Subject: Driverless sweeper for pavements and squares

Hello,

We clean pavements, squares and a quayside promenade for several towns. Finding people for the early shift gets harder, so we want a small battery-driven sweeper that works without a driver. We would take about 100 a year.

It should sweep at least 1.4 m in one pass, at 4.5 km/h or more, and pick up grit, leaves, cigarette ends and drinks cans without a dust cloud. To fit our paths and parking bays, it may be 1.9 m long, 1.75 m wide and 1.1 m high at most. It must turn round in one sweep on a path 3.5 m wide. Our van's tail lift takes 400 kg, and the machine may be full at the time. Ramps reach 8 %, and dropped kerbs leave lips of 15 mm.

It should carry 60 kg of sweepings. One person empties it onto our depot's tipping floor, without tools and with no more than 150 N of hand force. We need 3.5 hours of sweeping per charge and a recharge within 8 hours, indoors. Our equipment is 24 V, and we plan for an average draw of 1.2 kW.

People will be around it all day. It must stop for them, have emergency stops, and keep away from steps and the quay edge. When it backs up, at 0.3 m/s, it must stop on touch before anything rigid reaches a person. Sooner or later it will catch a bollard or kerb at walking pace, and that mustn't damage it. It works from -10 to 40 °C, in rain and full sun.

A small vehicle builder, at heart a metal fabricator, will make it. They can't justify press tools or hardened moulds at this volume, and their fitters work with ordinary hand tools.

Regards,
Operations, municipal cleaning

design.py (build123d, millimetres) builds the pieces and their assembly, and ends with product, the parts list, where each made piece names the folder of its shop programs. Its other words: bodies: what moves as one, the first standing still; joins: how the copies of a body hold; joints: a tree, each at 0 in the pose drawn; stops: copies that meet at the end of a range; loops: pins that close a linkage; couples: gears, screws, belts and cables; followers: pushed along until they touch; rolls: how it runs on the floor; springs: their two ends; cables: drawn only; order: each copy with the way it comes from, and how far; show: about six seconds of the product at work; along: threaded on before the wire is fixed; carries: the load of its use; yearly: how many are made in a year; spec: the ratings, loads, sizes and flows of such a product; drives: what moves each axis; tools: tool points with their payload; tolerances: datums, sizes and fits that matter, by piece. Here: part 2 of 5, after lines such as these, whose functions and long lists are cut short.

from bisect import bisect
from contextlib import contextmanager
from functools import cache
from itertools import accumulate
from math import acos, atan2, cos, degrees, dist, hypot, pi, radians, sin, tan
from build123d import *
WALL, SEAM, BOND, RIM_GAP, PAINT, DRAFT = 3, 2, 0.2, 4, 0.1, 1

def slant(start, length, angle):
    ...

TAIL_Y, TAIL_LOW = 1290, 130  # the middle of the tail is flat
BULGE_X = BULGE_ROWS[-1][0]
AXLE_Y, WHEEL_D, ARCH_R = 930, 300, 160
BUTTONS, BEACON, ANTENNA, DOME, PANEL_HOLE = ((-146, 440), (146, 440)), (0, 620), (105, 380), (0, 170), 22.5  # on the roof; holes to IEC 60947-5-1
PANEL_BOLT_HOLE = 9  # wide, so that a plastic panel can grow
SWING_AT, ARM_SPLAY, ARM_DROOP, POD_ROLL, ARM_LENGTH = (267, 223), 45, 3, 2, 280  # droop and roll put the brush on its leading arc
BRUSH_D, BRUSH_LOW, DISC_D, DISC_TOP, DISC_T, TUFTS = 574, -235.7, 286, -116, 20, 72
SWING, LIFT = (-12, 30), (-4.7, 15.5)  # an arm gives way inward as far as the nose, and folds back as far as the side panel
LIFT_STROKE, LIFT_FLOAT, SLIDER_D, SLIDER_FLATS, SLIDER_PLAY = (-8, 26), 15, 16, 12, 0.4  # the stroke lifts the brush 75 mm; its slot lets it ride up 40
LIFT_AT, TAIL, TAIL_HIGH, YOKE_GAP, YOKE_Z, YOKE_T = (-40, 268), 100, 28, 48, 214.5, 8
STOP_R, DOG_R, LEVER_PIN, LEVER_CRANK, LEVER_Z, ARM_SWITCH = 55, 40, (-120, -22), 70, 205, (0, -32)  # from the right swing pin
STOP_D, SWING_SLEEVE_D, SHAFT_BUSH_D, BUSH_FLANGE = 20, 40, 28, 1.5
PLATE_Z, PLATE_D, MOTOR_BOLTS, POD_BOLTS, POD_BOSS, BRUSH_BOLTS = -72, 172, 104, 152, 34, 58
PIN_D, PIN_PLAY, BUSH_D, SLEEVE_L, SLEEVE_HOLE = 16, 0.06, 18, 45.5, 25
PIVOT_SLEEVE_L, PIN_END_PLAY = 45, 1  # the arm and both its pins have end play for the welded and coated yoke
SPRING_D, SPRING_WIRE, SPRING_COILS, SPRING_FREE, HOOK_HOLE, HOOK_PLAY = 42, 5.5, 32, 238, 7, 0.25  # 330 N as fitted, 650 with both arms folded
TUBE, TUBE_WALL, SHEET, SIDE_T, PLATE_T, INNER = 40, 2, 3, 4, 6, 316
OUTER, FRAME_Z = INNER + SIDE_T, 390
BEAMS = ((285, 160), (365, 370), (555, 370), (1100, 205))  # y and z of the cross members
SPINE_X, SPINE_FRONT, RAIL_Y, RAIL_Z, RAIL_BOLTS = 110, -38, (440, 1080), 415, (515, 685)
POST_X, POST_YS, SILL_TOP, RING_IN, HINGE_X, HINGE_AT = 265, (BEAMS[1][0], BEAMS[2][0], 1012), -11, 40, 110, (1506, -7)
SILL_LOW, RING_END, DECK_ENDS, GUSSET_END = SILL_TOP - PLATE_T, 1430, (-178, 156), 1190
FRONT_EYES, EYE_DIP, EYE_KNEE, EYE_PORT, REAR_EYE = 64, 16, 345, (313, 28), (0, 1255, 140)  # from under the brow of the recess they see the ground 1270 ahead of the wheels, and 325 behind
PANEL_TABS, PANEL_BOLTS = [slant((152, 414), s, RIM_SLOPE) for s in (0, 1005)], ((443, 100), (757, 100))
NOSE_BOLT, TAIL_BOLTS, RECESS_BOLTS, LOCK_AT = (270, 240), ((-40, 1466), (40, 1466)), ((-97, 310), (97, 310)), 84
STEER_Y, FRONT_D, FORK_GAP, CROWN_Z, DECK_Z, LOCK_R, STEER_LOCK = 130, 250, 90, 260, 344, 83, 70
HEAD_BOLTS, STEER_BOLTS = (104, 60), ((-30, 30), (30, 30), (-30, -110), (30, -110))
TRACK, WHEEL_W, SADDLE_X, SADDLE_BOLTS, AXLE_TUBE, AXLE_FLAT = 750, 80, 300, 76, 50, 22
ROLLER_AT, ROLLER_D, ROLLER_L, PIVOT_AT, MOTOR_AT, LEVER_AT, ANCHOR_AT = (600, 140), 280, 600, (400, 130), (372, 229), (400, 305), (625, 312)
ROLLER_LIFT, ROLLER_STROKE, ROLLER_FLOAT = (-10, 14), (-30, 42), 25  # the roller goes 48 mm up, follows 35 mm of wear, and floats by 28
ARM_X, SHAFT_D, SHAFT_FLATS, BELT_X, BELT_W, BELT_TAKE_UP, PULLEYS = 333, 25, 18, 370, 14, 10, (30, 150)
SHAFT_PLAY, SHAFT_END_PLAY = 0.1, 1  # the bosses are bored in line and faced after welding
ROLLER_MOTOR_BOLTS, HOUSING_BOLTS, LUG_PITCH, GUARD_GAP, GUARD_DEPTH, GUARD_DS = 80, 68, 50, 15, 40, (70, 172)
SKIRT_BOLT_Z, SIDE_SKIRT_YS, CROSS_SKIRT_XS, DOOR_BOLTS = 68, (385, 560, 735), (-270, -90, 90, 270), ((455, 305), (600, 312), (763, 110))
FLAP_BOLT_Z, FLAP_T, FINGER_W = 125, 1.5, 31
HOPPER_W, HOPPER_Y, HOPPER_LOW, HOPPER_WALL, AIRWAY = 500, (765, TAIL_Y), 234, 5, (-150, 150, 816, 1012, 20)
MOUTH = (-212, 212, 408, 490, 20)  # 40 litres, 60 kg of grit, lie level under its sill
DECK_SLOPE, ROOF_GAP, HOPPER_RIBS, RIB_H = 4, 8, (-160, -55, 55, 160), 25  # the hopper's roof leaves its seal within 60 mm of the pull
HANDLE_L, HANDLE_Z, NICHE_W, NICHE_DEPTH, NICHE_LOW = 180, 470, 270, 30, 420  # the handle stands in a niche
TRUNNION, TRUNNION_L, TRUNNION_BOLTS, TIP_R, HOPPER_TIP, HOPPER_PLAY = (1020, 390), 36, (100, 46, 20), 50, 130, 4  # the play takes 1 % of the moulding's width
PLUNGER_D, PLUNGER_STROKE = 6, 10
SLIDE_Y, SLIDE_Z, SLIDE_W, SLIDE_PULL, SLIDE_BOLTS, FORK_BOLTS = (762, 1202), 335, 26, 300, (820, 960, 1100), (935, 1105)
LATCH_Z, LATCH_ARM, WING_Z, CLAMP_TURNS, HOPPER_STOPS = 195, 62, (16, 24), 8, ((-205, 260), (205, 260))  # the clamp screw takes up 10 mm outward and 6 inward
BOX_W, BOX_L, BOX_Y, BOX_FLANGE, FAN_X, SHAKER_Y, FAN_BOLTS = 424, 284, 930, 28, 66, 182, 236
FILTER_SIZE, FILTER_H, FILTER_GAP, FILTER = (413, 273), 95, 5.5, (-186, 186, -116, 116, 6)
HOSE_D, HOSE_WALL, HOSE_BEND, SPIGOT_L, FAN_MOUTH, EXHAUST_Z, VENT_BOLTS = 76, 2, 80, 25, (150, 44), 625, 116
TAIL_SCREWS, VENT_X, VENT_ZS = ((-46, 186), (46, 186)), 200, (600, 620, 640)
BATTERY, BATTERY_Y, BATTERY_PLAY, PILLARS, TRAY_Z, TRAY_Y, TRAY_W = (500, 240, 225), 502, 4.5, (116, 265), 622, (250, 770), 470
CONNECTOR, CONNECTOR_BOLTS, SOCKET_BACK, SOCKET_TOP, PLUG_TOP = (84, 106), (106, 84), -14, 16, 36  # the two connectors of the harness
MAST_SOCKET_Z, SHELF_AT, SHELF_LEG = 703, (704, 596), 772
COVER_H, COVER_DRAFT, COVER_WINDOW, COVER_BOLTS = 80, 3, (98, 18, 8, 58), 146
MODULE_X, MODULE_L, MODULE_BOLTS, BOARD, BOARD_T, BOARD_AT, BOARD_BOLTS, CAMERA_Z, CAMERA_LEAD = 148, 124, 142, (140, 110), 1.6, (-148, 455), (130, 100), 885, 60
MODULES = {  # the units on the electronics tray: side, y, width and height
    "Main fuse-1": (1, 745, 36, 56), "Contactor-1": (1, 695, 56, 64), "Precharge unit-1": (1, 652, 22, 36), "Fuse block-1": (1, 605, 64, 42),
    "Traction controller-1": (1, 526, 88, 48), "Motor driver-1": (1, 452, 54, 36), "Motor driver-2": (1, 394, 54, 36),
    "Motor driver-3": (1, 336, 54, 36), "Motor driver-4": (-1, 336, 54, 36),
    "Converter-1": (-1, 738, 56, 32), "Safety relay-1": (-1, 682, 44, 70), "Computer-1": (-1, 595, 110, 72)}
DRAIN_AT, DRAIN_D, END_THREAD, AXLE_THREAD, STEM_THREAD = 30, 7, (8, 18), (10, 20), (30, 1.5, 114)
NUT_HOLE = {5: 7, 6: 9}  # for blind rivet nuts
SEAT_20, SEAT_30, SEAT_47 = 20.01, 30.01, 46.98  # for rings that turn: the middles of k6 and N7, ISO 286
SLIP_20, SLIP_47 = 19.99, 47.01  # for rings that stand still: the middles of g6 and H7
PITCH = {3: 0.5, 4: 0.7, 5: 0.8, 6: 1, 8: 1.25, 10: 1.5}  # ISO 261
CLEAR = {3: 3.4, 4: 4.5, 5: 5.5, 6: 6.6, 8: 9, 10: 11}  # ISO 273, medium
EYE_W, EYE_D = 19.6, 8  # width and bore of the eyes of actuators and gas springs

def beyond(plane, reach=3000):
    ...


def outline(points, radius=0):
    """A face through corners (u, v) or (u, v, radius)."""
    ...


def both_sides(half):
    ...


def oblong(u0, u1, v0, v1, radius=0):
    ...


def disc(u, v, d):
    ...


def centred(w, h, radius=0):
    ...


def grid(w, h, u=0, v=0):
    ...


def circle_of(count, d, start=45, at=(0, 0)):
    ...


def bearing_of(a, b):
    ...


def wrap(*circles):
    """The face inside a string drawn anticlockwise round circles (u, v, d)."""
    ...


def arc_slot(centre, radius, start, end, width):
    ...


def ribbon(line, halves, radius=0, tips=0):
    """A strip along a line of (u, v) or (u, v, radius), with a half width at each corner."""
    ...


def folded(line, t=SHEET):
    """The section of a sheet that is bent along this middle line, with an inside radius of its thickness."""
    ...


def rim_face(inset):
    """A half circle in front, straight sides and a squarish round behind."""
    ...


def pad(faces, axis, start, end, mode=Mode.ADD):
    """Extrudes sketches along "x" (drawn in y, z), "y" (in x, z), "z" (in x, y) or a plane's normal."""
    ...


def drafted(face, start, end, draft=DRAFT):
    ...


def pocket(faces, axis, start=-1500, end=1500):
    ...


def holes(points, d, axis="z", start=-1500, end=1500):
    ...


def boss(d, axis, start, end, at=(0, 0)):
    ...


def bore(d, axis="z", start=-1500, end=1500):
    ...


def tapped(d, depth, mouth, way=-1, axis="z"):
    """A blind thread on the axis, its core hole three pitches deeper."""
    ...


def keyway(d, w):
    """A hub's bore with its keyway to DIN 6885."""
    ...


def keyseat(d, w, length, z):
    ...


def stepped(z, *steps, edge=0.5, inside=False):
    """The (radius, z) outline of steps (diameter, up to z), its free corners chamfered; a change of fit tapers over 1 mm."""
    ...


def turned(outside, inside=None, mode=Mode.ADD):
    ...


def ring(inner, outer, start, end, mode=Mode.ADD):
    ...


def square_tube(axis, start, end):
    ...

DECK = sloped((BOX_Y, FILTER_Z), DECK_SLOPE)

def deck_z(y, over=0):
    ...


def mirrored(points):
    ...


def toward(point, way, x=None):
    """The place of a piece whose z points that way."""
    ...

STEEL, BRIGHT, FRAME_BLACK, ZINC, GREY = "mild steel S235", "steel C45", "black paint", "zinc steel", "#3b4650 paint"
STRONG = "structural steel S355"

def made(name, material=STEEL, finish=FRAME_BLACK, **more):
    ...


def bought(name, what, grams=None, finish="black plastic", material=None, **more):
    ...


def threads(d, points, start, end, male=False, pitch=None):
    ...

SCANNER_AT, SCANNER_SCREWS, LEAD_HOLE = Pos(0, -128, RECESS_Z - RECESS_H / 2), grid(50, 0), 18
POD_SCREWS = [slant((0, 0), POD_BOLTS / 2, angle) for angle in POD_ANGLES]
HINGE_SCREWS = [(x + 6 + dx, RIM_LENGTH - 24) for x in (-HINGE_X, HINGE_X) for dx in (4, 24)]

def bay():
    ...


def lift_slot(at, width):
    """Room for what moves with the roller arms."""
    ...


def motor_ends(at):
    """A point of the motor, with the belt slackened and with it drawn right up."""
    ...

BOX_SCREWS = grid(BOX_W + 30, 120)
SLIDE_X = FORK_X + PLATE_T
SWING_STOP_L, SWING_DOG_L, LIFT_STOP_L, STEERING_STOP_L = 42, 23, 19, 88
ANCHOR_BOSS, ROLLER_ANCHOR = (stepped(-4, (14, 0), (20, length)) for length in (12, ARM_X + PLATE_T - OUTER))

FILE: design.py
@made("Sill")
def make_sill():
    with BuildPart() as piece:
        pad(rim_face(6), "z", SILL_LOW, SILL_TOP)
        pocket(bay(), "z")
        pad(oblong(-50, 50, 20, 140, 8), "z", SILL_LOW, SILL_TOP)  # carries the hood lock
        holes([*HINGE_SCREWS, *grid(48, 0, 0, LOCK_AT)], 5)
        holes([*mirrored([NOSE_BOLT]), *TAIL_BOLTS], CLEAR[6])
    return piece.part


@made("Tail bracket")
def make_tail_bracket():
    with BuildPart() as piece:
        back, low, high = TAIL_Y - WALL - BOND - SHEET / 2, REAR_EYE[2] + SHEET / 2, LATCH_Z + 24
        pad(folded(((BEAMS[3][0] + TUBE / 2, high), (back, high), (back, low), (REAR_EYE[1] - 18, low))), "x", -68, 68)
        holes([REAR_EYE[:2]], PANEL_HOLE, "z", 0, low + SHEET)
        holes(TAIL_SCREWS, NUT_HOLE[6], "y")
        holes([(0, LATCH_Z)], PANEL_HOLE, "y")
    return piece.part


@made("Panel bracket")
def make_panel_bracket():
    with BuildPart() as piece:
        inner, outer, middle = OUTER + TUBE + PLATE_T / 2, BULGE_X - WALL - PLATE_T / 2, sum(RAIL_BOLTS) / 2
        pad(folded(((inner, RAIL_Z + 16), (inner, 388), (outer, 140), (outer, 86)), PLATE_T), "y", -172, 172)
        half, slope = ROLLER_D / 2 + 2, Plane((outer, 0, 140), (0, 1, 0), (388 - 140, 0, outer - inner))
        pocket(oblong(-half, half, 0, 155), "x")  # the roller comes out between its legs
        pocket(outline(both_sides(((half, 0), (half, 68, 60), (60, 157, 60)))), slope, -5, 5)
        holes([(y - middle, RAIL_Z) for y in RAIL_BOLTS], 7, "x")
        holes([(y - middle, z) for y, z in PANEL_BOLTS], 6, "x")
    return piece.part


@made("Battery tray")
def make_battery_tray():
    with BuildPart() as piece:
        lip = BATTERY[0] / 2 + BATTERY_PLAY + SHEET / 2
        pad(folded(((-lip, 30), (-lip, SHEET / 2), (lip, SHEET / 2), (lip, 30))), "y", -148, 148)
        pocket([centred(130, 180, 20), *(Pos(x, 0) * centred(70, 180, 20) for x in (-180, 180))], "z")
        holes(grid(*PILLARS), PILLAR_D + 0.2)
    return piece.part


PILLAR_D, PILLAR_L = 16, TRAY_Z - FRAME_Z


@made("Battery pillar")
def make_battery_pillar():
    with BuildPart() as piece:
        boss(PILLAR_D, "z", 0, PILLAR_L)
        tapped(*END_THREAD, PILLAR_L)
    return piece.part


def connector_seat(at, axis="z"):
    pocket(Pos(*at) * centred(*(side + 1 for side in CONNECTOR), 4), axis)
    holes(grid(*CONNECTOR_BOLTS, *at), 5, axis)


@made("Connector shelf")
def make_connector_shelf():  # it also braces the rear pillars to the filter deck
    with BuildPart() as piece:
        front, top = BATTERY_Y + PILLARS[1] / 2, SHELF_AT[1] - SHEET / 2
        pad(folded(((front, top), (SHELF_LEG, top), (SHELF_LEG, deck_z(SHELF_LEG + SHEET / 2)))), "x", -76, 76)
        holes(grid(*PILLARS, 0, BATTERY_Y), PILLAR_D + 0.2)
        pocket(Pos(0, front) * centred(PILLARS[0], PILLAR_D - 1), "z")  # the battery's sockets pass here
        connector_seat((0, SHELF_AT[0]))
    return piece.part


MAST_SEAT = Plane((0, 0, MAST_SOCKET_Z - TRAY_Z - SHEET), (0, 0, 1), (0, -1, 0))
MAST_SCREWS = grid(150, 0, 0, TRAY_Y[0] + 22)
TRAY_STUDS = [*MAST_SCREWS, *grid(0, COVER_BOLTS, *BOARD_AT), *(p for side, y, _, _ in MODULES.values() for p in grid(MODULE_BOLTS, 0, side * MODULE_X, y))]


def lead_window(window, grow=0):
    w, h, r, at = window
    return Pos(0, at) * centred(w + 2 * grow, h + 2 * grow, r + grow)


@made("Electronics tray", finish=ZINC)
def make_electronics_tray():
    with BuildPart() as piece:
        lip = (TRAY_W - SHEET) / 2
        pad(folded(((-lip, 22), (-lip, SHEET / 2), (lip, SHEET / 2), (lip, 22))), "y", *TRAY_Y)
        pocket(oblong(-65, 65, SHELF_AT[0] - 57, TRAY_Y[1] + 30, 20), "z")  # the rear harness plug stands here
        holes(grid(*PILLARS, 0, BATTERY_Y), 10.5)
        holes(TRAY_STUDS, 5)
        holes(grid(*BOARD_BOLTS, *BOARD_AT), 4.2)
    return piece.part


@made("Camera mast")
def make_camera_mast():
    with BuildPart() as piece:
        top = CAMERA_Z - TRAY_Z - SHEET
        pad(folded(((32, SHEET / 2), (SHEET / 2, SHEET / 2), (SHEET / 2, top + 18))), "x", -91, 91)
        pad(folded(both_sides(((96.5, 22), (96.5, SHEET / 2)))), "z", 12, 170)
        pocket([outline(((side * 91, 180), (side * 91, top + 18), (side * 42, top + 18))) for side in (1, -1)], "y")
        connector_seat((0, 0), MAST_SEAT)
        holes([(0, top - CAMERA_LEAD)], 24, "y")
        holes(grid(56, 0, 0, top), NUT_HOLE[5], "y")
        holes([(x, y - TRAY_Y[0]) for x, y in MAST_SCREWS], CLEAR[5])
    return piece.part


@made("Control board", "FR4", "green plastic")
def make_control_board():
    with BuildPart() as piece:
        pad(centred(*BOARD), "z", 0, BOARD_T)
        holes(grid(*BOARD_BOLTS), 3.2)
    return piece.part


COVER_SIZE = [side + 16 for side in BOARD]
COVER_SIDE = Plane((COVER_SIZE[0] / 2, 0, 0), (0, 1, 0), (1, 0, tan(radians(COVER_DRAFT))))


def cover_form(inset):
    with BuildPart() as form:
        drafted(centred(*(side - 2 * inset for side in COVER_SIZE), 10 - inset), 0, COVER_H - inset, COVER_DRAFT)
        fillet(form.faces().sort_by(Axis.Z)[-1].edges(), 6 - inset)
    return form.part


def cover_sheet():
    with BuildPart() as piece:
        add(cover_form(0))
        pad(centred(COVER_SIZE[0] + 4, COVER_BOLTS + 16), "z", 0, WALL)
        add(cover_form(WALL), mode=Mode.SUBTRACT)
    return piece.part


@made("Board cover", "ABS", "black plastic")
def make_board_cover():
    with BuildPart() as piece:
        add(cover_sheet())
        pocket(lead_window(COVER_WINDOW), COVER_SIDE, -5, 5)
        holes(grid(0, COVER_BOLTS), CLEAR[5])
    return piece.part


# ---------------------------------------------------------------- steering and wheels
STEM = stepped(0, (30, 10), (40, 24), (SEAT_30, 90), STEM_THREAD[::2], (19.98, 198))
STEM_RELIEF, STEM_KEY, CUP_SEAT = (27.6, 88, 91), (20, 6, 32, 166), 61.95
HEAD_TUBE = stepped(-70, (76, -12), (140, 0), (76, 15)), stepped(-70, (CUP_SEAT, -42.75), (54, -11.25), (CUP_SEAT, 15), inside=True)
SEAL_RING_L = 10
SEAL_RING = stepped(0, (40, SEAL_RING_L)), stepped(0, (30.1, SEAL_RING_L), inside=True)
FRONT_AXLE = stepped(-FORK_GAP / 2, (SLIP_20, -16), (25, 16), (SLIP_20, FORK_GAP / 2))
AXLE_SPACER = stepped(0, (26, 15)), stepped(0, (20.2, 15), inside=True)
SPACER_D, SPACER_WALL, SPACER_L = 16, 3, FRAME_Z - DECK_Z - PLATE_T


@made("Fork crown")
def make_fork_crown():
    with BuildPart() as piece:
        pad(outline(both_sides(((60, -46, 6), (60, 46, 6), (18, LOCK_R + 22, 14)))), "z", 0, 10)
        bore(30.2)
        holes([(0, LOCK_R)], STOP_D + 0.2)
    return piece.part


@made("Fork leg")
def make_fork_leg():
    with BuildPart() as piece:
        pad(outline(both_sides(((22, -22, 18), (40, CROWN_Z - FRONT_D / 2)))), "x", -4, 4)
        bore(10.5, "x")
    return piece.part


@made("Steering stem", STRONG)
def make_steering_stem():
    with BuildPart() as piece:
        turned(STEM)  # seats of two 30206 bearings, then M30 x 1.5
        ring(STEM_RELIEF[0], 32, *STEM_RELIEF[1:], Mode.SUBTRACT)
        keyseat(*STEM_KEY)
    return piece.part


@made("Head tube", "aluminium 6061-T6", "aluminium")
def make_head_tube():
    with BuildPart() as piece:
        turned(*HEAD_TUBE)
        holes(grid(*HEAD_BOLTS), 8)
    return piece.part


@made("Stem collar", "stainless steel 304", "stainless steel")
def make_stem_collar():  # the upper seal runs on it
    with BuildPart() as piece:
        turned(*SEAL_RING)
    return piece.part


@made("Steering spacer", finish=ZINC)
def make_steering_spacer():
    with BuildPart() as piece:
        ring(SPACER_D - 2 * SPACER_WALL, SPACER_D, 0, SPACER_L)
    return piece.part


@made("Steering motor plate")
def make_steering_motor_plate():
    with BuildPart() as piece:
        pad(outline(both_sides(((44, -124), (66, -44), (66, 46))), 8), "z", 0, PLATE_T)
        bore(30)
        holes(grid(*HEAD_BOLTS), CLEAR[8])
        holes(STEER_BOLTS, 6)
    return piece.part


@made("Front axle", BRIGHT, ZINC)
def make_front_axle():
    with BuildPart() as piece:
        turned(FRONT_AXLE)  # seats of two 6204 bearings
        for end in (1, -1):
            tapped(*AXLE_THREAD, end * FORK_GAP / 2, -end)
    return piece.part


@made("Axle spacer", finish=ZINC)
def make_axle_spacer():
    with BuildPart() as piece:
        turned(*AXLE_SPACER)
    return piece.part


SADDLE_LOW = -38


@made("Saddle clamp", finish=ZINC)
def make_saddle_clamp():
    with BuildPart() as piece:
        pad(oblong(-52, 52, SADDLE_LOW, 12, 3), "x", -10, 10)
        pocket(wrap((0, 0, AXLE_TUBE), (0, 40, AXLE_TUBE)), "x")
        holes(grid(0, SADDLE_BOLTS), CLEAR[10])
    return piece.part


# ---------------------------------------------------------------- roller unit
def from_pivot(point):
    return point[0] - PIVOT_AT[0], point[1] - PIVOT_AT[1]


SLIDER_NECK, SLIDER_FLANGE = PLATE_T + SLIDER_PLAY, 5
FLOAT_SLIDER = stepped(-SLIDER_NECK - SLIDER_FLANGE, (22, -SLIDER_NECK), (SLIDER_D, 0))


def float_slot(start, length, angle):
    """An actuator only lifts, by the start of this slot; the brush rides up along it."""
    ends = wrap(*((along, 0, SLIDER_D + SLIDER_PLAY) for along in (SLIDER_PLAY / 2, length - SLIDER_PLAY / 2)))
    return Pos(*start) * Rot(0, 0, angle) * (ends & centred(4 * length, SLIDER_FLATS + SLIDER_PLAY)).face()


@made("Float slider", "stainless steel 304", "stainless steel")
def make_float_slider():  # its flats run in the slot, which holds it while the rod-end screw is tightened or undone
    with BuildPart() as piece:
        turned(FLOAT_SLIDER)
        pocket([oblong(-SLIDER_D, SLIDER_D, side * SLIDER_FLATS / 2, side * SLIDER_D) for side in (1, -1)], "z", -SLIDER_NECK, 0)
        bore(6)
    return piece.part


def roller_arm(*circles):
    pad(wrap(*circles), "x", -PLATE_T / 2, PLATE_T / 2)
    pocket((disc(0, 0, SHAFT_D - SHAFT_PLAY + 0.2) & centred(40, SHAFT_FLATS + 0.1)).face(), "x")
    holes([from_pivot(ROLLER_AT)], 40, "x")
    holes(circle_of(4, HOUSING_BOLTS, at=from_pivot(ROLLER_AT)), 6, "x")


def motor_slots(middle, d):
    """The motor slides in these to tension the belt."""
    bolts = circle_of(4, ROLLER_MOTOR_BOLTS, 45 + bearing_of(MOTOR_AT, ROLLER_AT), from_pivot(MOTOR_AT))
    return [wrap(*((*end, width) for end in motor_ends(at))) for at, width in ((from_pivot(MOTOR_AT), middle), *((p, d) for p in bolts))]


GUARD_POSTS = [slant(from_pivot(MOTOR_AT), along, bearing_of(MOTOR_AT, ROLLER_AT)) for along in (70, 138)]


@made("Drive arm")
def make_drive_arm():
    with BuildPart() as piece:
        roller_arm((0, 0, 52), (*from_pivot(ROLLER_AT), 88), (*from_pivot(MOTOR_AT), 118))
        y, z = from_pivot(LEVER_AT)
        pad(wrap((*from_pivot(MOTOR_AT), 90), (y + ROLLER_FLOAT, z, 30), (y, z, 30)), "x", -PLATE_T / 2, PLATE_T / 2)
        pocket(float_slot((y, z), ROLLER_FLOAT, 0), "x")
        pocket(motor_slots(36, CLEAR[6]), "x")
        holes(GUARD_POSTS, 5, "x")
    return piece.part


@made("Guard plate")
def make_guard_plate():
    with BuildPart() as piece:
        pad(wrap((*from_pivot(MOTOR_AT), 114), (*from_pivot(ROLLER_AT), GUARD_DS[1])), "z", 0, SHEET)
        pocket(motor_slots(32, 8), "z")  # a key reaches the motor's screws
        holes([from_pivot(ROLLER_AT)], 54.5)
        holes(GUARD_POSTS, CLEAR[5])
    return piece.part


def guard_form(inset):
    with BuildPart() as form:
        drafted(wrap(*((*from_pivot(at), d - 2 * inset) for at, d in zip((MOTOR_AT, ROLLER_AT), GUARD_DS))), -14, GUARD_DEPTH + WALL - inset, 3)
        fillet(form.faces().sort_by(Axis.Z)[-1].edges(), 9 - inset)
    return form.part


@made("Belt guard", "ABS", "black plastic")
def make_belt_guard():
    with BuildPart() as piece:
        add(guard_form(0) & beyond(Plane.XY.offset(0.5)))
        add(guard_form(WALL), mode=Mode.SUBTRACT)
        holes(GUARD_POSTS, CLEAR[6])
    return piece.part


@made("Idler arm")
def make_idler_arm():
    with BuildPart() as piece:
        roller_arm((0, 0, 52), (*from_pivot(ROLLER_AT), 88))
    return piece.part


SHAFT_END = ARM_X + PLATE_T - 0.5


@made("Cross shaft", BRIGHT, ZINC)
def make_cross_shaft():
    with BuildPart() as piece:
        boss(SHAFT_D - SHAFT_PLAY, "x", -SHAFT_END, SHAFT_END)
        pocket([oblong(i * ARM_X, i * 400, j * SHAFT_FLATS / 2, j * SHAFT_D) for i in (1, -1) for j in (1, -1)], "y")
        for end in (1, -1):
            tapped(*END_THREAD, end * SHAFT_END, -end, "x")
    return piece.part


HUB_SEAT, IDLER_COLLAR = ARM_X + PLATE_T - ROLLER_L / 2, 40
DRIVE_HUB = stepped(-25, (32, 0), (66, 8), (26, HUB_SEAT), (SEAT_20, HUB_SEAT + 14), (19.98, BELT_X + 8.5 - ROLLER_L / 2), edge=1)
IDLER_HUB = stepped(-25, (32, 0), (IDLER_COLLAR, 8), (26, HUB_SEAT), (SEAT_20, HUB_SEAT + 13.5), edge=1)
BEARING_HOUSING = stepped(0, (82, 6), (54, 17)), stepped(0, (SLIP_47, 14), (40, 17), inside=True)
HUB_KEY = (20, 6, 20, BELT_X - 4 - ROLLER_L / 2)


@made("Drive hub", BRIGHT, ZINC)
def make_drive_hub():
    with BuildPart() as piece:
        turned(DRIVE_HUB)  # seat of a 6204 bearing
        holes(grid(LUG_PITCH, 0), 8)
        keyseat(*HUB_KEY)
        tapped(*END_THREAD, DRIVE_HUB[-1][1])
    return piece.part


@made("Idler hub", BRIGHT, ZINC)
def make_idler_hub():
    with BuildPart() as piece:
        turned(IDLER_HUB)  # seat of a 6204 bearing; the hub stays in its arm, and comes out through the door's slot
        tapped(*END_THREAD, IDLER_HUB[-1][1])
    return piece.part


@made("Bearing housing", "aluminium 6061-T6", "aluminium")
def make_bearing_housing():
    with BuildPart() as piece:
        turned(*BEARING_HOUSING)
        holes(circle_of(4, HOUSING_BOLTS), CLEAR[6])
    return piece.part


@made("Roller door")
def make_roller_door():
    with BuildPart() as piece:
        pad(outline(((360, 55), (774, 55), (774, 250), (690, 326), (440, 326), (440, 98), (360, 98)), 8), "x", -SHEET, 0)
        pocket(lift_slot(ROLLER_AT, IDLER_COLLAR + 2), "x")
        holes(DOOR_BOLTS, 7, "x")
        holes([(y, SKIRT_BOLT_Z) for y in SIDE_SKIRT_YS], NUT_HOLE[5], "x")
    return piece.part


SIDE_SKIRT_HOLES = [(y - SIDE_SKIRT_YS[1], 0) for y in SIDE_SKIRT_YS]
CROSS_SKIRT_HOLES = [(x, 0) for x in CROSS_SKIRT_XS]


def rubber_skirt(half, bolts, height=SKIRT_BOLT_Z, t=SHEET):
    pad(oblong(-half, half, 2 - height, 16, 2), "z", 0, t)
    pocket([wrap((x, -2, 6), (x, 8, 6)) for x, _ in bolts], "z")  # it is set to the ground in these slots


@made("Side skirt", "rubber EPDM", "black rubber")
def make_side_skirt():
    with BuildPart() as piece:
        rubber_skirt(198, SIDE_SKIRT_HOLES)
    return piece.part


@made("Cross skirt", "rubber EPDM", "black rubber")
def make_cross_skirt():
    with BuildPart() as piece:
        rubber_skirt(INNER - 6, CROSS_SKIRT_HOLES)
    return piece.part


@made("Front flap", "rubber EPDM", "black rubber")
def make_front_flap():  # its fingers hang to the ground against flung grit, and fold in over litter, clear of the roller
    with BuildPart() as piece:
        rubber_skirt(INNER - 6, CROSS_SKIRT_HOLES, FLAP_BOLT_Z, FLAP_T)
        pocket([wrap((x, -FLAP_BOLT_Z, 2), (x, -16, 2)) for x in range(FINGER_W + 6 - INNER, INNER - 6, FINGER_W)], "z")
    return piece.part


@made("Side skirt strip", finish=ZINC)
def make_side_skirt_strip():
    with BuildPart() as piece:
        pad(centred(390, 20, 3), "z", 0, SHEET)
        holes(SIDE_SKIRT_HOLES, CLEAR[5])
    return piece.part


@made("Cross skirt strip", finish=ZINC)
def make_cross_skirt_strip():
    with BuildPart() as piece:
        pad(centred(600, 20, 3), "z", 0, SHEET)
        holes(CROSS_SKIRT_HOLES, CLEAR[5])
    return piece.part


# ---------------------------------------------------------------- brush arms
ARM_ENDS, MAST_TOP = (-215, 25), (LIFT_AT[0] + TAIL, 437)
SWING_PIN_LOW = -SLEEVE_L - 2 * BUSH_FLANGE - PIN_END_PLAY
SWING_PIN = stepped(SWING_PIN_LOW, (SHAFT_D, 12), edge=1)
LIFT_PIN = stepped(-33, (22, -30), (PIN_D - PIN_PLAY, 36))
CLIP_GROOVE, LIFT_CLIP = (12, 1.35), YOKE_GAP / 2 + PLATE_T + PIN_END_PLAY  # for DIN 6799 12
BRUSH_HUB = stepped(-4, (40, 0), (76, 12), (40, 38)), stepped(-4, (20, 38), inside=True)
LUG_X = YOKE_GAP / 2 - ANCHOR_BOSS[-1][1]
STOP_AT, DOG_AT = slant((0, 0), STOP_R, 180 - ARM_SPLAY), slant((0, 0), DOG_R, -ARM_SPLAY)
LIFT_STOP_AT = slant(slant(LIFT_AT, 70, ARM_DROOP - LIFT[0]), TAIL_HIGH + PIN_D / 2, 90 + ARM_DROOP - LIFT[0])


@made("Yoke floor")
def make_yoke_floor():  # turned over for the left arm
    with BuildPart() as piece:
        pad(wrap((-29, -48, 16), (29, -48, 16), (*DOG_AT, 36), (29, 25, 16), (*STOP_AT, 36)), "z", -YOKE_T / 2, YOKE_T / 2)
        bore(SHAFT_D + 0.2)
        holes([STOP_AT, DOG_AT], STOP_D + 0.2)
    return piece.part


@made("Swing dog", STRONG)
def make_swing_dog():
    with BuildPart() as piece:
        boss(STOP_D, "z", 0, SWING_DOG_L)
    return piece.part


@made("Lift stop")
def make_lift_stop():  # it takes a foot on the pod once the actuator has let the arm down
    with BuildPart() as piece:
        boss(PIN_D, "z", 0, LIFT_STOP_L)
    return piece.part


@made("Centring lever", STRONG, ZINC)
def make_centring_lever():
    """The spring lays its edge on stop and dog. The arm lifts it by the stop from 20 N m rearward, and by the dog from 6 N m inward."""
    with BuildPart() as piece:
        u, v = (-w for w in LEVER_PIN)
        edge, tip, seat = v - STOP_D / 2, u + DOG_R + 10, -HOOK_PLAY
        crank = ((14, LEVER_CRANK + 8, 10), (-10, LEVER_CRANK + 8, 6), (-10, LEVER_CRANK - 8, 4), (seat, LEVER_CRANK - 8, 1), (seat, 44, 20))
        pad(outline(((-14, -v, 14), (tip, -v, 20), (tip, edge, 2), (24, edge, 12), *crank, (-14, edge, 20))), "z", -YOKE_T / 2, YOKE_T / 2)
        holes([(u, v)], SWING_SLEEVE_D + 4)
        bore(EYE_D + 2)
        holes([(0, LEVER_CRANK)], HOOK_HOLE)
    return piece.part


def cheek(*top):
    foot, (y, z) = YOKE_Z + YOKE_T, LIFT_AT
    pad(outline(((y - 10, foot), (26, foot), *top, (y - 20, z + 20, 18), (y - 20, z - 15, 10))), "x", -PLATE_T / 2, PLATE_T / 2)
    holes([LIFT_AT], PIN_D + 0.25, "x")


@made("Short cheek")
def make_short_cheek():
    with BuildPart() as piece:
        cheek((LIFT_AT[0] + 12, LIFT_AT[1] + 20, 18))
    return piece.part


@made("Tall cheek")
def make_tall_cheek():
    with BuildPart() as piece:
        cheek((MAST_TOP[0] + 22, MAST_TOP[1] + 18, 12), (MAST_TOP[0] - 16, MAST_TOP[1] + 18, 12), (0, LIFT_AT[1] + 20, 25))
        holes([MAST_TOP], 14.2, "x")
        holes([LIFT_STOP_AT], PIN_D + 0.2, "x")
    return piece.part


@made("Swing pin", "stainless steel 304", "stainless steel")
def make_swing_pin():
    with BuildPart() as piece:
        turned(SWING_PIN)
        tapped(*AXLE_THREAD, SWING_PIN_LOW, 1)
    return piece.part


@made("Lift pin", "stainless steel 304", "stainless steel")
def make_lift_pin():
    with BuildPart() as piece:
        turned(LIFT_PIN)
        ring(CLIP_GROOVE[0], 20, LIFT_CLIP, LIFT_CLIP + CLIP_GROOVE[1], Mode.SUBTRACT)
    return piece.part


SPRING_L = 2 * (SWING_AT[0] + LEVER_PIN[0] - HOOK_PLAY)


@made("Swing spring", "spring steel", ZINC)
def make_swing_spring():  # wire to EN 10270-1 DH; with both arms folded its hooks bear 840 MPa and its coils 440
    with BuildPart() as piece:
        ring(SPRING_D - 2 * SPRING_WIRE, SPRING_D, 0, SPRING_L)
    return piece.part


@made("Arm tube")
def make_arm_tube():
    with BuildPart() as piece:
        square_tube("y", *ARM_ENDS)
        bore(SLEEVE_HOLE, "x")
    return piece.part


@made("Arm tail")
def make_arm_tail():
    with BuildPart() as piece:
        end, half = ARM_ENDS[1], TUBE / 2
        pad(outline(((-30, half), (end, half), (end, -half), (TAIL + 14, -14, 12), (TAIL + 14, TAIL_HIGH, 12), (-30, TAIL_HIGH, 4))), "x", 0, PLATE_T)
        pocket(float_slot((TAIL, 0), LIFT_FLOAT, 90), "x")
    return piece.part


@made("Arm end plate")
def make_arm_end_plate():
    with BuildPart() as piece:
        pad(outline(both_sides(((38, PLATE_Z + PLATE_T), (23, -20, 10), (23, 12, 3)))), "y", -PLATE_T, 0)
    return piece.part


@made("Brush motor plate")
def make_brush_motor_plate():
    with BuildPart() as piece:
        boss(PLATE_D, "z", 0, PLATE_T)
        bore(40.4)
        holes(circle_of(4, MOTOR_BOLTS), CLEAR[6])
        holes(POD_SCREWS, CLEAR[6])
    return piece.part


@made("Brush hub", "aluminium 6061-T6", "aluminium")
def make_brush_hub():
    with BuildPart() as piece:
        turned(*BRUSH_HUB)
        keyway(20, 6)
        holes(circle_of(3, BRUSH_BOLTS, 60), 8)
    return piece.part


# ---------------------------------------------------------------- hopper and filter
def floor_rib(inset):
    with BuildPart() as form:
        drafted(wrap(*((0, y, 56 + 2.2 * inset) for y in (HOPPER_Y[0] + 60, HOPPER_Y[1] - 80))), HOPPER_LOW - 5, HOPPER_LOW + RIB_H + inset, 25)
        fillet(form.faces().sort_by(Axis.Z)[-1].edges(), 6 + inset)
    return form.part


def handle_niche(inset):
    with BuildPart() as form:
        half = NICHE_W / 2 + inset
        pad(oblong(-half, half, NICHE_LOW - inset, 700, 30 + inset), "y", HOPPER_Y[1] - NICHE_DEPTH - inset, HOPPER_Y[1] + 10)
        fillet(form.faces().sort_by(Axis.Y)[0].edges(), 10 + inset)
    return form.part


def hopper_form(inset=0):
    with BuildPart() as form:
        half, (front, rear) = HOPPER_W / 2 - inset, HOPPER_Y
        pad(outline(both_sides(((half, front + inset, 20 - inset), (half, rear - inset, 90 - inset)))), "z", HOPPER_LOW + inset, deck_z(rear))
        add(beyond(DECK.offset(-SHEET - ROOF_GAP - inset)), mode=Mode.SUBTRACT)
        add(handle_niche(inset), mode=Mode.SUBTRACT)
        fillet([edge for edge in form.faces().sort_by(Axis.Y)[-1].edges() if abs(edge.center().X) < NICHE_W / 2 + inset + 1 and edge.center().Z > TRUNNION[1]], 14 - inset)
        floor, roof = form.faces().sort_by(Axis.Z)[0], form.faces().filter_by(DECK).sort_by(SortBy.AREA)[-1]
        fillet(floor.edges() + roof.edges(), 12 - inset)
        add([Pos(x, 0, 0) * floor_rib(inset) for x in HOPPER_RIBS], mode=Mode.SUBTRACT)
        fillet([edge for wire in form.faces().sort_by(Axis.Z)[0].inner_wires() for edge in wire.edges()], 10 - inset)
    return form.part


HANDLE_SCREWS, HANDLE_Y, FORK_R = grid(HANDLE_L, 0, 0, HANDLE_Z), HOPPER_Y[1] - NICHE_DEPTH, TIP_R + 25
TRUNNION_SCREWS = [(TRUNNION[0] + u, TRUNNION[1] + v) for u, v in grid(*TRUNNION_BOLTS)]


@made("Hopper", "HDPE", "#22262a plastic")
def make_hopper():
    with BuildPart() as piece:
        add(hopper_form())
        add(hopper_form(HOPPER_WALL), mode=Mode.SUBTRACT)
        pocket(oblong(*MOUTH), "y", HOPPER_Y[0] - 5, HOPPER_Y[0] + 20)
        pocket(oblong(*AIRWAY), "z", TRUNNION[1], deck_z(TAIL_Y))
        holes(TRUNNION_SCREWS, 7, "x")
        holes(HANDLE_SCREWS, PANEL_BOLT_HOLE, "y", HANDLE_Y - 20, HANDLE_Y + 5)
    return piece.part


@made("Trunnion plate", finish=ZINC)
def make_trunnion_plate():
    with BuildPart() as piece:
        pad(wrap((0, 0, 2 * TIP_R + 24), *((*p, 24) for p in grid(*TRUNNION_BOLTS)[2:])), "x", -PLATE_T / 2, PLATE_T / 2)
        holes([(-TIP_R, 0)], PLUNGER_D + 1, "x")  # the plunger rides on the plate, and drops in here when the hopper is level
        holes([(0, 0), (TIP_R, 0)], STOP_D + 0.2, "x")
        holes(grid(*TRUNNION_BOLTS), 6, "x")
    return piece.part


@made("Trunnion pin", finish=ZINC)
def make_trunnion_pin():
    with BuildPart() as piece:
        boss(STOP_D, "z", 0, TRUNNION_L)
    return piece.part


@made("Hopper fork", finish=ZINC)
def make_hopper_fork():
    """The trunnion turns in a closed eye. The second pin runs in a slot, whose ends stop the hopper level and tipped past centre."""
    with BuildPart() as piece:
        front, rear = ((y - TRUNNION[0], SLIDE_Z - TRUNNION[1] - 9, 32) for y in FORK_BOLTS)
        pad(wrap(front, rear, (0, 0, 2 * FORK_R)), "x", -PLATE_T / 2, PLATE_T / 2)
        bore(STOP_D + 0.5, "x")
        pocket(arc_slot((0, 0), TIP_R, degrees(0.5 / TIP_R), HOPPER_TIP - degrees(0.5 / TIP_R), STOP_D + 1), "x")
        holes([(-TIP_R, 0)], 10, "x")
        holes([(y - TRUNNION[0], SLIDE_Z - TRUNNION[1]) for y in FORK_BOLTS], CLEAR[6], "x")
    return piece.part


SEAL_W, SEAL_T, FILTER_SEAL_T = 16, 12, 8  # each is squeezed by a third


def gasket_rims(u0, u1, v0, v1, r):
    return [both_sides([((u1 - u0) / 2 + grow, end * ((v1 - v0) / 2 + grow), r + grow) for end in (-1, 1)]) for grow in (SEAL_W, 0)]


def gasket(*window, t=SEAL_T):
    outer, inner = gasket_rims(*window)
    pad(outline(outer), "z", 0, t)
    pocket(outline(inner), "z")


@made("Mouth seal", "foam", "black rubber")
def make_mouth_seal():  # soft EPDM sponge, 10 kPa as squeezed; with the airway seal it asks 250 N of the clamp screw
    with BuildPart() as piece:
        gasket(*MOUTH)
    return piece.part


@made("Airway seal", "foam", "black rubber")
def make_airway_seal():  # soft EPDM sponge, 10 kPa as squeezed
    with BuildPart() as piece:
        gasket(*FILTER)
    return piece.part


@made("Filter seal", "foam", "black rubber")
def make_filter_seal():
    with BuildPart() as piece:
        gasket(*FILTER, t=FILTER_SEAL_T)
    return piece.part


FAN_SCREWS, SHAKER_SCREWS = circle_of(3, FAN_BOLTS, 60, (FAN_X, 0)), grid(110, 0, 0, SHAKER_Y)
BOX_H = FILTER_H + SHEET + 2 * FILTER_GAP


@made("Shaker frame", finish=ZINC)
def make_shaker_frame():  # filter and shaker stand on it, and float between two foam seals
    with BuildPart() as piece:
        (x, y), ear = (side / 2 for side in FILTER_SIZE), 70
        pad(outline(both_sides(((x, -y), (x, y), (ear + 50, y, 20), (ear, SHAKER_Y + 26, 12))), 6), "z", 0, SHEET)
        pocket([oblong(u, u + 108, *FILTER[2:]) for u in (-186, -54, 78)], "z")
        holes(SHAKER_SCREWS, 6)
    return piece.part


@made("Filter box")
def make_filter_box():
    with BuildPart() as piece:
        x, y, top, corner = (BOX_W - SHEET) / 2, (BOX_L - SHEET) / 2, BOX_H + SHEET / 2, 2 * SHEET
        pad(folded(both_sides(((x + BOX_FLANGE, SHEET / 2), (x, SHEET / 2), (x, top)))), "y", corner - BOX_L / 2, BOX_L / 2 - corner)
        pad(folded(both_sides(((y, 14), (y, top)))), "x", corner + 1 - BOX_W / 2, BOX_W / 2 - corner - 1)
        holes([(FAN_X, 0)], 90)
        holes(FAN_SCREWS, 6)
        holes(BOX_SCREWS, 7.5)
    return piece.part


# ---------------------------------------------------------------- bought units
SIDE_BRUSH = "side brush 570, PP disc with PP bristles"
BRUSH_DRIVE = "flat brushless gear motor 24 V 100 W, 20:1 gearbox, IP65"
STEER_DRIVE = "hollow-shaft brushless gear motor 24 V 100 W, 200:1 gearbox"
ROLLER_DRIVE = "brushless motor 24 V 500 W 3000 rpm, Hall sensors"

TRANSAXLE = "transaxle gear motor 24 V 800 W, 32:1 gearbox with differential, encoder and 4 N m brake with hand release"
ACTUATOR = "linear actuator 24 V 20 W 500 N, 155 to 190 between eyes, self-locking lead screw, end switches and potentiometer"
LONG_ACTUATOR = ACTUATOR.replace("155 to 190", "195 to 270")
BLOWER = "brushless radial fan motor 24 V 180 W 4300 rpm, with impeller, scroll and CAN driver"
GAS_SPRING = "gas spring 15/6, 150 N, stroke 200, oil-damped at its end"
SLIDE = "over-extension ball slide 440, pull 600, 120 kg a pair, with end stops and hold-out detent"
TAPERED = "tapered roller bearing 30206"


@bought("Brush disc", SIDE_BRUSH, 900, "#7f9a6c plastic", "PP")
def make_brush_disc():
    with BuildPart() as piece:
        turned(((DISC_D / 2, -DISC_T, 3), (DISC_D / 2, 0, 12)), ((20.2, -DISC_T), (20.2, 0)))
        holes(circle_of(3, BRUSH_BOLTS, 60), CLEAR[8])
    return piece.part


@bought("Brush bristles", SIDE_BRUSH, 900, "#14171c plastic", "PP")
def make_brush_bristles():
    with BuildPart() as piece:
        root, tips, r = -DISC_T, BRUSH_LOW - DISC_TOP, BRUSH_D / 2
        turned(((r, tips), (DISC_D / 2 - 3, root)), ((r - 75, tips), (DISC_D / 2 - 40, root)))
        gap = outline(((100, -0.3), (r + 5, -2), (r + 5, 2), (100, 0.3)))
        pocket([Rot(0, 0, 360 * (k + 0.5) / TUFTS) * gap for k in range(TUFTS)], "z", tips - 1, root - 4)  # each tuft is one solid
    return piece.part


@bought("Brush gearmotor", BRUSH_DRIVE, 2500, "aluminium", "aluminium", threads=threads(6, circle_of(4, MOTOR_BOLTS), 0, 14))
def make_brush_gearmotor():
    with BuildPart() as piece:
        pad(centred(90, 90, 8), "z", 0, 50)
        turned(stepped(-4, (40, 50), (86, 96), (60, 104), edge=1))
        bore(25.06, "z", -4, 40)
        holes(circle_of(4, MOTOR_BOLTS), 6, "z", 0, 14)
    return piece.part


BRUSH_KEY = (20, 6, 32, -33)


@bought("Brush motor shaft", BRUSH_DRIVE, 300, "steel", "steel", threads=threads(8, [(0, 0)], -53.5, -35.5))
def make_brush_motor_shaft():
    with BuildPart() as piece:
        turned(stepped(-53.5, (19.98, -12), (25, 40)))
        keyseat(*BRUSH_KEY)
        tapped(*END_THREAD, -53.5, 1)
    return piece.part


def eye():
    boss(18, "x", -EYE_W / 2, EYE_W / 2)
    bore(EYE_D + 0.03, "x")


def actuator_case(length):
    pad(centred(16, 16), "z", 0, 14)
    pad(wrap((0, 0, 38), (0, 38, 38)), "z", 14, 40)
    boss(28, "z", 40, length)
    boss(36, "z", 40, 108, (0, 38))
    bore(16.1, "z", 32, length)
    eye()


@bought("Actuator case", ACTUATOR, 750, "aluminium", "aluminium")
def make_actuator_case():
    with BuildPart() as piece:
        actuator_case(124)
    return piece.part


@bought("Actuator rod", ACTUATOR, 150, "stainless steel", "stainless steel")
def make_actuator_rod():
    with BuildPart() as piece:
        boss(16, "z", -122, 0)
        eye()
    return piece.part


@bought("Long actuator case", LONG_ACTUATOR, 800, "aluminium", "aluminium")
def make_long_actuator_case():
    with BuildPart() as piece:
        actuator_case(152)
    return piece.part


@bought("Long actuator rod", LONG_ACTUATOR, 190, "stainless steel", "stainless steel")
def make_long_actuator_rod():
    with BuildPart() as piece:
        boss(16, "z", -162, 0)
        eye()
    return piece.part


@bought("Gas spring tube", GAS_SPRING, 160, "black paint", "steel")
def make_gas_spring_tube():
    with BuildPart() as piece:
        boss(15, "z", 0, 275)
        bore(6.06, "z", 30, 275)
        eye()
    return piece.part


@bought("Gas spring rod", GAS_SPRING, 70, "chrome", "steel")
def make_gas_spring_rod():
    with BuildPart() as piece:
        boss(6, "z", -280, 0)
        eye()
    return piece.part


@bought("Steering gearmotor", STEER_DRIVE, 3600, "aluminium", "aluminium", threads=threads(5, grid(60, 0), 58, 46))
def make_steering_gearmotor():
    with BuildPart() as piece:
        pad(oblong(-40, 40, -120, 40, 8), "z", 0, 10)
        pad(wrap((0, -76, 72), (0, 0, 72)), "z", 10, 58)
        boss(68, "z", 58, 145, (0, -76))
        bore(35.06)
        holes(STEER_BOLTS, CLEAR[6])
        holes(grid(60, 0), 5, "z", 46, 58)
    return piece.part


@bought("Steering output", STEER_DRIVE, 300, "steel", "steel")
def make_steering_output():
    with BuildPart() as piece:
        boss(35, "z", 1, 57)
        keyway(20, 6)
    return piece.part


@bought("Steering encoder", "absolute magnetic encoder, 14 bit, 12 V, CAN", 70)
def make_steering_encoder():
    with BuildPart() as piece:
        pad(wrap((-30, 0, 14), (0, -0.1, 44), (30, 0, 14), (0, 0.1, 44)), "z", 0, 3)
        boss(42, "z", 3, 22)
        bore(26, "z", 0, 8.5)
        holes(grid(60, 0), CLEAR[5])
    return piece.part


@bought("Encoder magnet", "MAGNET 6x3")
def make_encoder_magnet():
    with BuildPart() as piece:
        boss(6, "z", 0, 3)
    return piece.part


@bought("Bearing cone", TAPERED, 150, "steel", "steel")
def make_bearing_cone():
    with BuildPart() as piece:
        turned(((22, 0), (27.5, 1.25), (24, 16)), ((15, 0), (15, 16)))
    return piece.part


@bought("Bearing cup", TAPERED, 80, "steel", "steel")
def make_bearing_cup():
    with BuildPart() as piece:
        turned(((31, 3.25), (31, 17.25)), ((27.06, 3.25), (23.74, 17.25)))
    return piece.part


@bought("Stem seal", "shaft seal 40x62x7 NBR", 25, "black rubber", "rubber NBR")
def make_stem_seal():
    with BuildPart() as piece:
        ring(40, 62, 0, 7)
        ring(45, 58, 2, 7, Mode.SUBTRACT)
    return piece.part


@bought("Stem nut", "self-locking slotted nut GUK M30x1.5", 60, ZINC, "steel", threads=threads(30, [(0, 0)], 0, 11, pitch=1.5))
def make_stem_nut():
    with BuildPart() as piece:
        ring(30, 44, 0, 11)
        pocket([Rot(0, 0, 90 * k) * oblong(19.5, 23, -2.5, 2.5) for k in range(4)], "z")
    return piece.part


def tyre(d, width, seat):
    turned(((d / 2, -width / 2, 14), (d / 2, width / 2, 14)), ((seat / 2, -width / 2), (seat / 2, width / 2)))
    for z in (-14, 10):
        ring(d - 8, d + 2, z, z + 4, Mode.SUBTRACT)


@bought("Front tyre", "solid rubber wheel 250 x 70 for two 6204 bearings", 2300, "black rubber", "rubber")
def make_front_tyre():
    with BuildPart() as piece:
        tyre(FRONT_D, 70, 170)
    return piece.part


@bought("Front wheel", "solid rubber wheel 250 x 70 for two 6204 bearings", 1500, "aluminium", "aluminium")
def make_front_wheel():
    with BuildPart() as piece:
        turned(((85, -30), (85, 30)), stepped(-30, (SEAT_47, -16), (40, 15.8), (SEAT_47, 30), inside=True))
        for end in (1, -1):
            ring(64, 154, end * 6, end * 30, Mode.SUBTRACT)
    return piece.part


@bought("Rear tyre", "solid rubber drive wheel 300 x 80, bore 25 with keyway", 3900, "black rubber", "rubber")
def make_rear_tyre():
    with BuildPart() as piece:
        tyre(WHEEL_D, WHEEL_W, 200)
    return piece.part


@bought("Rear wheel", "solid rubber drive wheel 300 x 80, bore 25 with keyway", 3600, "dark grey paint", "steel")
def make_rear_wheel():
    with BuildPart() as piece:
        ring(190, 200, -38, 38)
        boss(192, "z", 8, 14)
        boss(52, "z", -35, 28)
        holes(circle_of(6, 124), 34)
        keyway(25, 8)
    return piece.part


@bought("Transaxle", TRANSAXLE, 16000, "aluminium", "aluminium")
def make_transaxle():
    with BuildPart() as piece:
        boss(AXLE_TUBE, "x", -328, 328)
        pad(wrap((0, 0, 152), (92, -5, 116)), "x", -45, 45)
        boss(84, "x", -75, 75)
        for d, start, end in ((108, 45, 215), (90, 215, 258), (50, 258, 272)):  # motor, brake and encoder
            boss(d, "x", start, end, (92, -5))
        pad(oblong(92, 190, -13, 3, 4), "x", 246, 252)
        pocket([oblong(side * 278, side * 330, AXLE_FLAT, 30) for side in (1, -1)], "y")
        for side in (1, -1):
            bore(32.06, "x", side * 100, side * 330)
    return piece.part


WHEEL_KEY = (25, 8, 45, -4)


@bought("Half shaft", TRANSAXLE, 1500, "steel", "steel", threads=threads(10, [(0, 0)], 27, 2))
def make_half_shaft():
    with BuildPart() as piece:
        turned(stepped(100 - TRACK / 2, (32, -35), (24.98, 27)))
        keyseat(*WHEEL_KEY)
        tapped(10, 25, 27)
    return piece.part


@bought("Roller brush", "main broom 280 x 600, PP core with eight V rows of bristles", 4200, "#c9c46a plastic", "PP")
def make_roller_brush():
    with BuildPart() as piece:
        row = (outline(((50, -4), (145, -11), (145, 11), (50, 4))) & disc(0, 0, ROLLER_D)).face()  # each row of tufts is one solid
        half = Solid.extrude_linear_with_rotation(row, (0, 0, 0), (0, 0, ROLLER_L / 2 - 4), 30)
        add([Rot(0, 0, 45 * k) * arm for k in range(8) for arm in (half, half.mirror(Plane.XY))])
        boss(110, "z", 0.4 - ROLLER_L / 2, ROLLER_L / 2 - 0.4)  # it has end play between the hubs
        bore(96, "z", 30 - ROLLER_L / 2, ROLLER_L / 2 - 30)
        bore(32.1)
        holes(grid(LUG_PITCH, 0), 8.2)
    return piece.part


@bought("Roller motor", ROLLER_DRIVE, 5300, "black paint", "aluminium", threads=threads(6, circle_of(4, ROLLER_MOTOR_BOLTS), 0, -14))
def make_roller_motor():
    with BuildPart() as piece:
        turned(stepped(-180, (70, -165), (100, 0), edge=2))
        bore(14.06, "z", -120, 0)
        holes(circle_of(4, ROLLER_MOTOR_BOLTS), 6, "z", -14, 0)
    return piece.part


MOTOR_KEY = (14, 5, 20, 30)


@bought("Roller motor shaft", ROLLER_DRIVE, 200, "steel", "steel", threads=threads(5, [(0, 0)], 45.5, 32.5))
def make_roller_motor_shaft():
    with BuildPart() as piece:
        turned(stepped(-120, (14, 1), (18, 14), (13.98, 45.5)))
        keyseat(*MOTOR_KEY)
        tapped(5, 13, 45.5)
    return piece.part


def ribbed_rim(d):
    """Six grooves of the PJ profile, ISO 9982."""
    grooves = [p for k in range(6) for z in [2.34 * (k - 2.5)] for p in ((d / 2, z - 0.8), (d / 2 - 2.2, z), (d / 2, z + 0.8))]
    turned(((d / 2, -9), *grooves, (d / 2, 9)))


@bought("Motor pulley", "ribbed pulley 6 PJ 30, bore 14 with keyway", 130, "blackened steel", "steel")
def make_motor_pulley():
    with BuildPart() as piece:
        ribbed_rim(PULLEYS[0])
        boss(28, "z", -23, -9)
        keyway(14, 5)
    return piece.part


@bought("Roller pulley", "ribbed pulley 6 PJ 150, bore 20 with keyway", 1300, "blackened steel", "steel")
def make_roller_pulley():
    with BuildPart() as piece:
        ribbed_rim(PULLEYS[1])
        ring(44, 132, -1, 9, Mode.SUBTRACT)
        holes(circle_of(6, 88), 28)
        boss(28, "z", -17, -9)
        keyway(20, 6)
    return piece.part


@bought("Belt", "ribbed belt 6 PJ 787", 45, "black rubber", "rubber")
def make_belt():
    with BuildPart() as piece:
        pad(wrap((*MOTOR_AT, PULLEYS[0] + 4), (*ROLLER_AT, PULLEYS[1] + 4)), "x", -BELT_W / 2, BELT_W / 2)
        pocket(wrap((*MOTOR_AT, PULLEYS[0]), (*ROLLER_AT, PULLEYS[1])), "x")
    return piece.part


@bought("Filter", "pleated polyester panel filter 413 x 273 x 95, 2.3 m2, 3 micron, moulded PU rim", 2400, "white plastic")
def make_filter():
    with BuildPart() as piece:
        w, h = FILTER_SIZE
        pad(centred(w, h, 6), "z", 0, FILTER_H)
        pocket(centred(w - 27, h - 37), "z")
        peaks = [((w - 23) * (k / 48 - 0.5), 6 + 66 * (k % 2)) for k in range(49)]  # every third pleat
        pad(outline((*peaks, *((x, z + 10) for x, z in peaks[::-1]))), "y", 16 - h / 2, h / 2 - 16)
    return piece.part


@bought("Fan housing", BLOWER, 3000, "dark grey paint", "aluminium")
def make_fan_housing():
    with BuildPart() as piece:
        pad([wrap((0, 0, 60), (*p, 20)) for p in circle_of(3, FAN_BOLTS, 60)], "z", 0, 4)
        turned(((102, 0), (102, 70, 8), (42, 70), (42, 128, 5)))
        end, z = FAN_MOUTH
        pad(oblong(-FAN_X - 35, -FAN_X + 35, 0, 90), "z", 0, 66)
        boss(HOSE_D, "y", 70, end, (-FAN_X, z))
        bore(194, "z", 4, 62)
        pocket(oblong(-FAN_X - 30, -FAN_X + 30, 0, 86), "z", 4, 62)
        holes([(-FAN_X, z)], HOSE_D - 6, "y", 74, end)
        pad([(disc(-FAN_X, z, HOSE_D - 2) & oblong(-200, 0, z + v - 0.6, z + v + 0.6)).face() for v in range(-27, 28, 9)], "y", end - 4, end)  # finger guard
        bore(90, "z", 0, 4)
        bore(10.06, "z", 62, 120)
        holes(circle_of(3, FAN_BOLTS, 60), CLEAR[6])
    return piece.part


@bought("Fan impeller", BLOWER, 400, "aluminium", "aluminium")
def make_fan_impeller():
    with BuildPart() as piece:
        boss(170, "z", 54, 57)
        boss(10, "z", 57, 120)
        pad([Rot(0, 0, 40 * k) * ribbon(((45, 0), (76, 34)), (1, 1)) for k in range(9)], "z", 8, 54)
    return piece.part


HOSE_ENDS = [DECK.location * toward((0, FAN_MOUTH[0] - SPIGOT_L, BOX_H + SHEET + FAN_MOUTH[1]), (0, 1, 0)), toward((0, TAIL_Y - 8, EXHAUST_Z), (0, -1, 0), (-1, 0, 0))]


@bought("Exhaust hose", "spiral PU hose, bore 76, 260 long", 110, "black rubber", "TPU")
def make_exhaust_hose():
    with BuildPart() as piece:
        (a, b), (d, c) = ([(end * Pos(0, 0, along)).position for along in (0, 58)] for end in HOSE_ENDS)
        with BuildLine() as path:
            FilletPolyline(a, b, c, d, radius=HOSE_BEND)
        sweep(HOSE_ENDS[0] * (disc(0, 0, HOSE_D + 2 * HOSE_WALL) - disc(0, 0, HOSE_D)).face(), path.wire())
    return piece.part


@bought("Hose clip", "worm-drive hose clip DIN 3017 70-90 with wing screw", 35, "stainless steel", "stainless steel")
def make_hose_clip():
    with BuildPart() as piece:
        outside = HOSE_D + 2 * HOSE_WALL
        boss(outside + 1, "z", -4.5, 4.5)
        boss(10, "y", -14, 14, (outside / 2 + 5, 0))
        bore(outside - 0.6)
    return piece.part


@bought("Exhaust vent", "louvred hose vent, spigot 76", 70, "black plastic", "ASA")
def make_exhaust_vent():
    with BuildPart() as piece:
        pad(wrap((-VENT_BOLTS / 2, 0, 18), (0, -0.1, 90), (VENT_BOLTS / 2, 0, 18), (0, 0.1, 90)), "z", 0, 3)
        boss(HOSE_D, "z", -8 - SPIGOT_L, 0)
        bore(HOSE_D - 5, "z", -8 - SPIGOT_L, -5)
        holes(grid(VENT_BOLTS, 0), CLEAR[5])
        for v in range(-32, 32, 11):  # the slats shed rain outward
            extrude(Pos(0, 0, -5) * (disc(0, 0, HOSE_D - 12) & oblong(-40, 40, v, v + 9)).face(), amount=9, dir=(0, -0.4, 1), mode=Mode.SUBTRACT)
    return piece.part


def race(u0, u1, half):
    return outline([(SLIDE_X + u, way * v) for way in (1, -1) for u, v in ((u0, half - 3), ((u0 + u1) / 2, half), (u1, half - 3))[::way]])


def slide_threads(d, ys, u0, u1):
    return [{"male": False, "d": d, "pitch": PITCH[d], "from": [SLIDE_X + u0, y, 0], "to": [SLIDE_X + u1, y, 0]} for y in ys]


@bought("Slide track", SLIDE, 1300, ZINC, "steel", threads=slide_threads(8, SLIDE_BOLTS, SLIDE_W, 16.5))
def make_slide_track():
    with BuildPart() as piece:
        pad(oblong(SLIDE_X + 6, SLIDE_X + SLIDE_W, -25, 25, 2), "y", *SLIDE_Y)
        pocket(race(3, 16.5, 20.1), "y")
        holes([(y, 0) for y in SLIDE_BOLTS], 8, "x")
    return piece.part


@bought("Slide beam", SLIDE, 1100, ZINC, "steel")
def make_slide_beam():
    with BuildPart() as piece:
        pad(race(3.1, 16.4, 20), "y", *SLIDE_Y)
        pocket(race(-0.1, 12.1, 13.1), "y")
    return piece.part


@bought("Slide runner", SLIDE, 800, ZINC, "steel", threads=slide_threads(6, FORK_BOLTS, 0, 12))
def make_slide_runner():
    with BuildPart() as piece:
        pad(race(0, 12, 13), "y", *SLIDE_Y)
        holes([(y, 0) for y in FORK_BOLTS], 6, "x")
    return piece.part


@bought("Shaker motor", "sealed brushless vibration motor 24 V 30 W", 1100, "dark grey paint", "aluminium")
def make_shaker_motor():
    with BuildPart() as piece:
        pad(centred(44, 130, 8), "z", 0, 4)
        pad(centred(36, 50), "z", 4, 20)
        boss(58, "y", -44, 44, (0, 36))
        holes(grid(0, 110), CLEAR[6])
    return piece.part


@bought("Battery", "LiFePO4 battery 25.6 V 200 Ah in a steel case with two handles, with BMS protection and thermistor", 50000, "#2b4a7a paint", "steel")
def make_battery():
    with BuildPart() as piece:
        pad(oblong(-BATTERY[0] / 2, BATTERY[0] / 2, 0, BATTERY[2], 5), "y", -BATTERY[1] / 2, BATTERY[1] / 2)
        pad([disc(x, 150, 22) for x in (-32, 0, 32)], "y", BATTERY[1] / 2, BATTERY[1] / 2 + 16)  # sockets: minus, charge, plus
        for x in (30 - BATTERY[0] / 2, BATTERY[0] / 2 - 30):  # sunk handles
            pocket(oblong(x - 22, x + 22, -55, 55, 8), "z", BATTERY[2] - 40, BATTERY[2])
            boss(10, "y", -55, 55, (x, BATTERY[2] - 7))
    return piece.part


def module(name, fins=False):
    """A case on a foot with two ears, its row of keyed sockets toward -x."""
    _, _, width, height = MODULES[f"{name}-1"]
    pad(centred(MODULE_BOLTS + 14, min(width, 40), 4), "z", 0, 3)
    pad(centred(MODULE_L, width, 4), "z", 0, height)
    pad(oblong(4 - width / 2, width / 2 - 4, 12, 28, 2), "x", -MODULE_L / 2 - 3, 0)
    if fins:
        pocket([oblong(x - 2, x + 2, height - 6, height) for x in range(-48, 49, 8)], "y")
    holes(grid(MODULE_BOLTS, 0), CLEAR[5])


@bought("Main fuse", "main fuse 150 A, charge fuse 30 A and key fuse 10 A in one holder", 200, "black plastic")
def make_main_fuse():
    with BuildPart() as piece:
        module("Main fuse")
        pad(oblong(-14, 14, 32, 48, 2), "x", -MODULE_L / 2 - 3, 0)  # sockets of the charge fuse
    return piece.part


@bought("Contactor", "safety contactor 24 V 200 A with mirror contact and coil suppressor", 650, "black plastic")
def make_contactor():
    with BuildPart() as piece:
        module("Contactor")
    return piece.part


@bought("Precharge unit", "precharge module 24 V: force-guided normally open relay, 10 ohm 50 W resistor, voltage check, 1 s time-out, coil output and mirror contact", 120, "black plastic")
def make_precharge_unit():
    with BuildPart() as piece:
        module("Precharge unit")
    return piece.part


@bought("Fuse block", "fuse block with a power bus, a logic bus and a minus bus, twelve ways, 3 to 80 A", 450, "black plastic")
def make_fuse_block():
    with BuildPart() as piece:
        module("Fuse block")
    return piece.part


@bought("Traction controller", "traction controller 24 V 90 A, CAN, brake output, encoder, enable and charge inhibit inputs", 900, "aluminium")
def make_traction_controller():
    with BuildPart() as piece:
        module("Traction controller", fins=True)
    return piece.part


@bought("Motor driver", "brushless motor driver 24 V 45 A, CAN, enable input", 320, "aluminium")
def make_motor_driver():
    with BuildPart() as piece:
        module("Motor driver", fins=True)
    return piece.part


@bought("Converter", "isolated DC converter 24 V to 12 V, 120 W, fused", 400, "aluminium")
def make_converter():
    with BuildPart() as piece:
        module("Converter", fins=True)
    return piece.part


@bought("Safety relay", "configurable two-channel safety relay 24 V, eight inputs, two outputs, contactor monitoring", 260, "yellow plastic")
def make_safety_relay():
    with BuildPart() as piece:
        module("Safety relay")
    return piece.part


@bought("Computer", "fanless navigation computer 12 V 45 W with IMU, GNSS receiver, radio and Ethernet switch", 1500, "dark grey paint")
def make_computer():
    with BuildPart() as piece:
        module("Computer", fins=True)
    return piece.part


@bought("Laser scanner", "2D lidar scanner 12 V 4 W, Ethernet and guard-field output, IP67", 350, "#0b0c0e plastic", threads=threads(5, SCANNER_SCREWS, 0, 10))
def make_laser_scanner():
    with BuildPart() as piece:
        pad(centred(84, 76, 10), "z", 0, 30)
        turned(((37, 30), (35, 58), (38, 58), (38, 70, 4)))
        holes(SCANNER_SCREWS, 5, "z", 0, 10)
    return piece.part
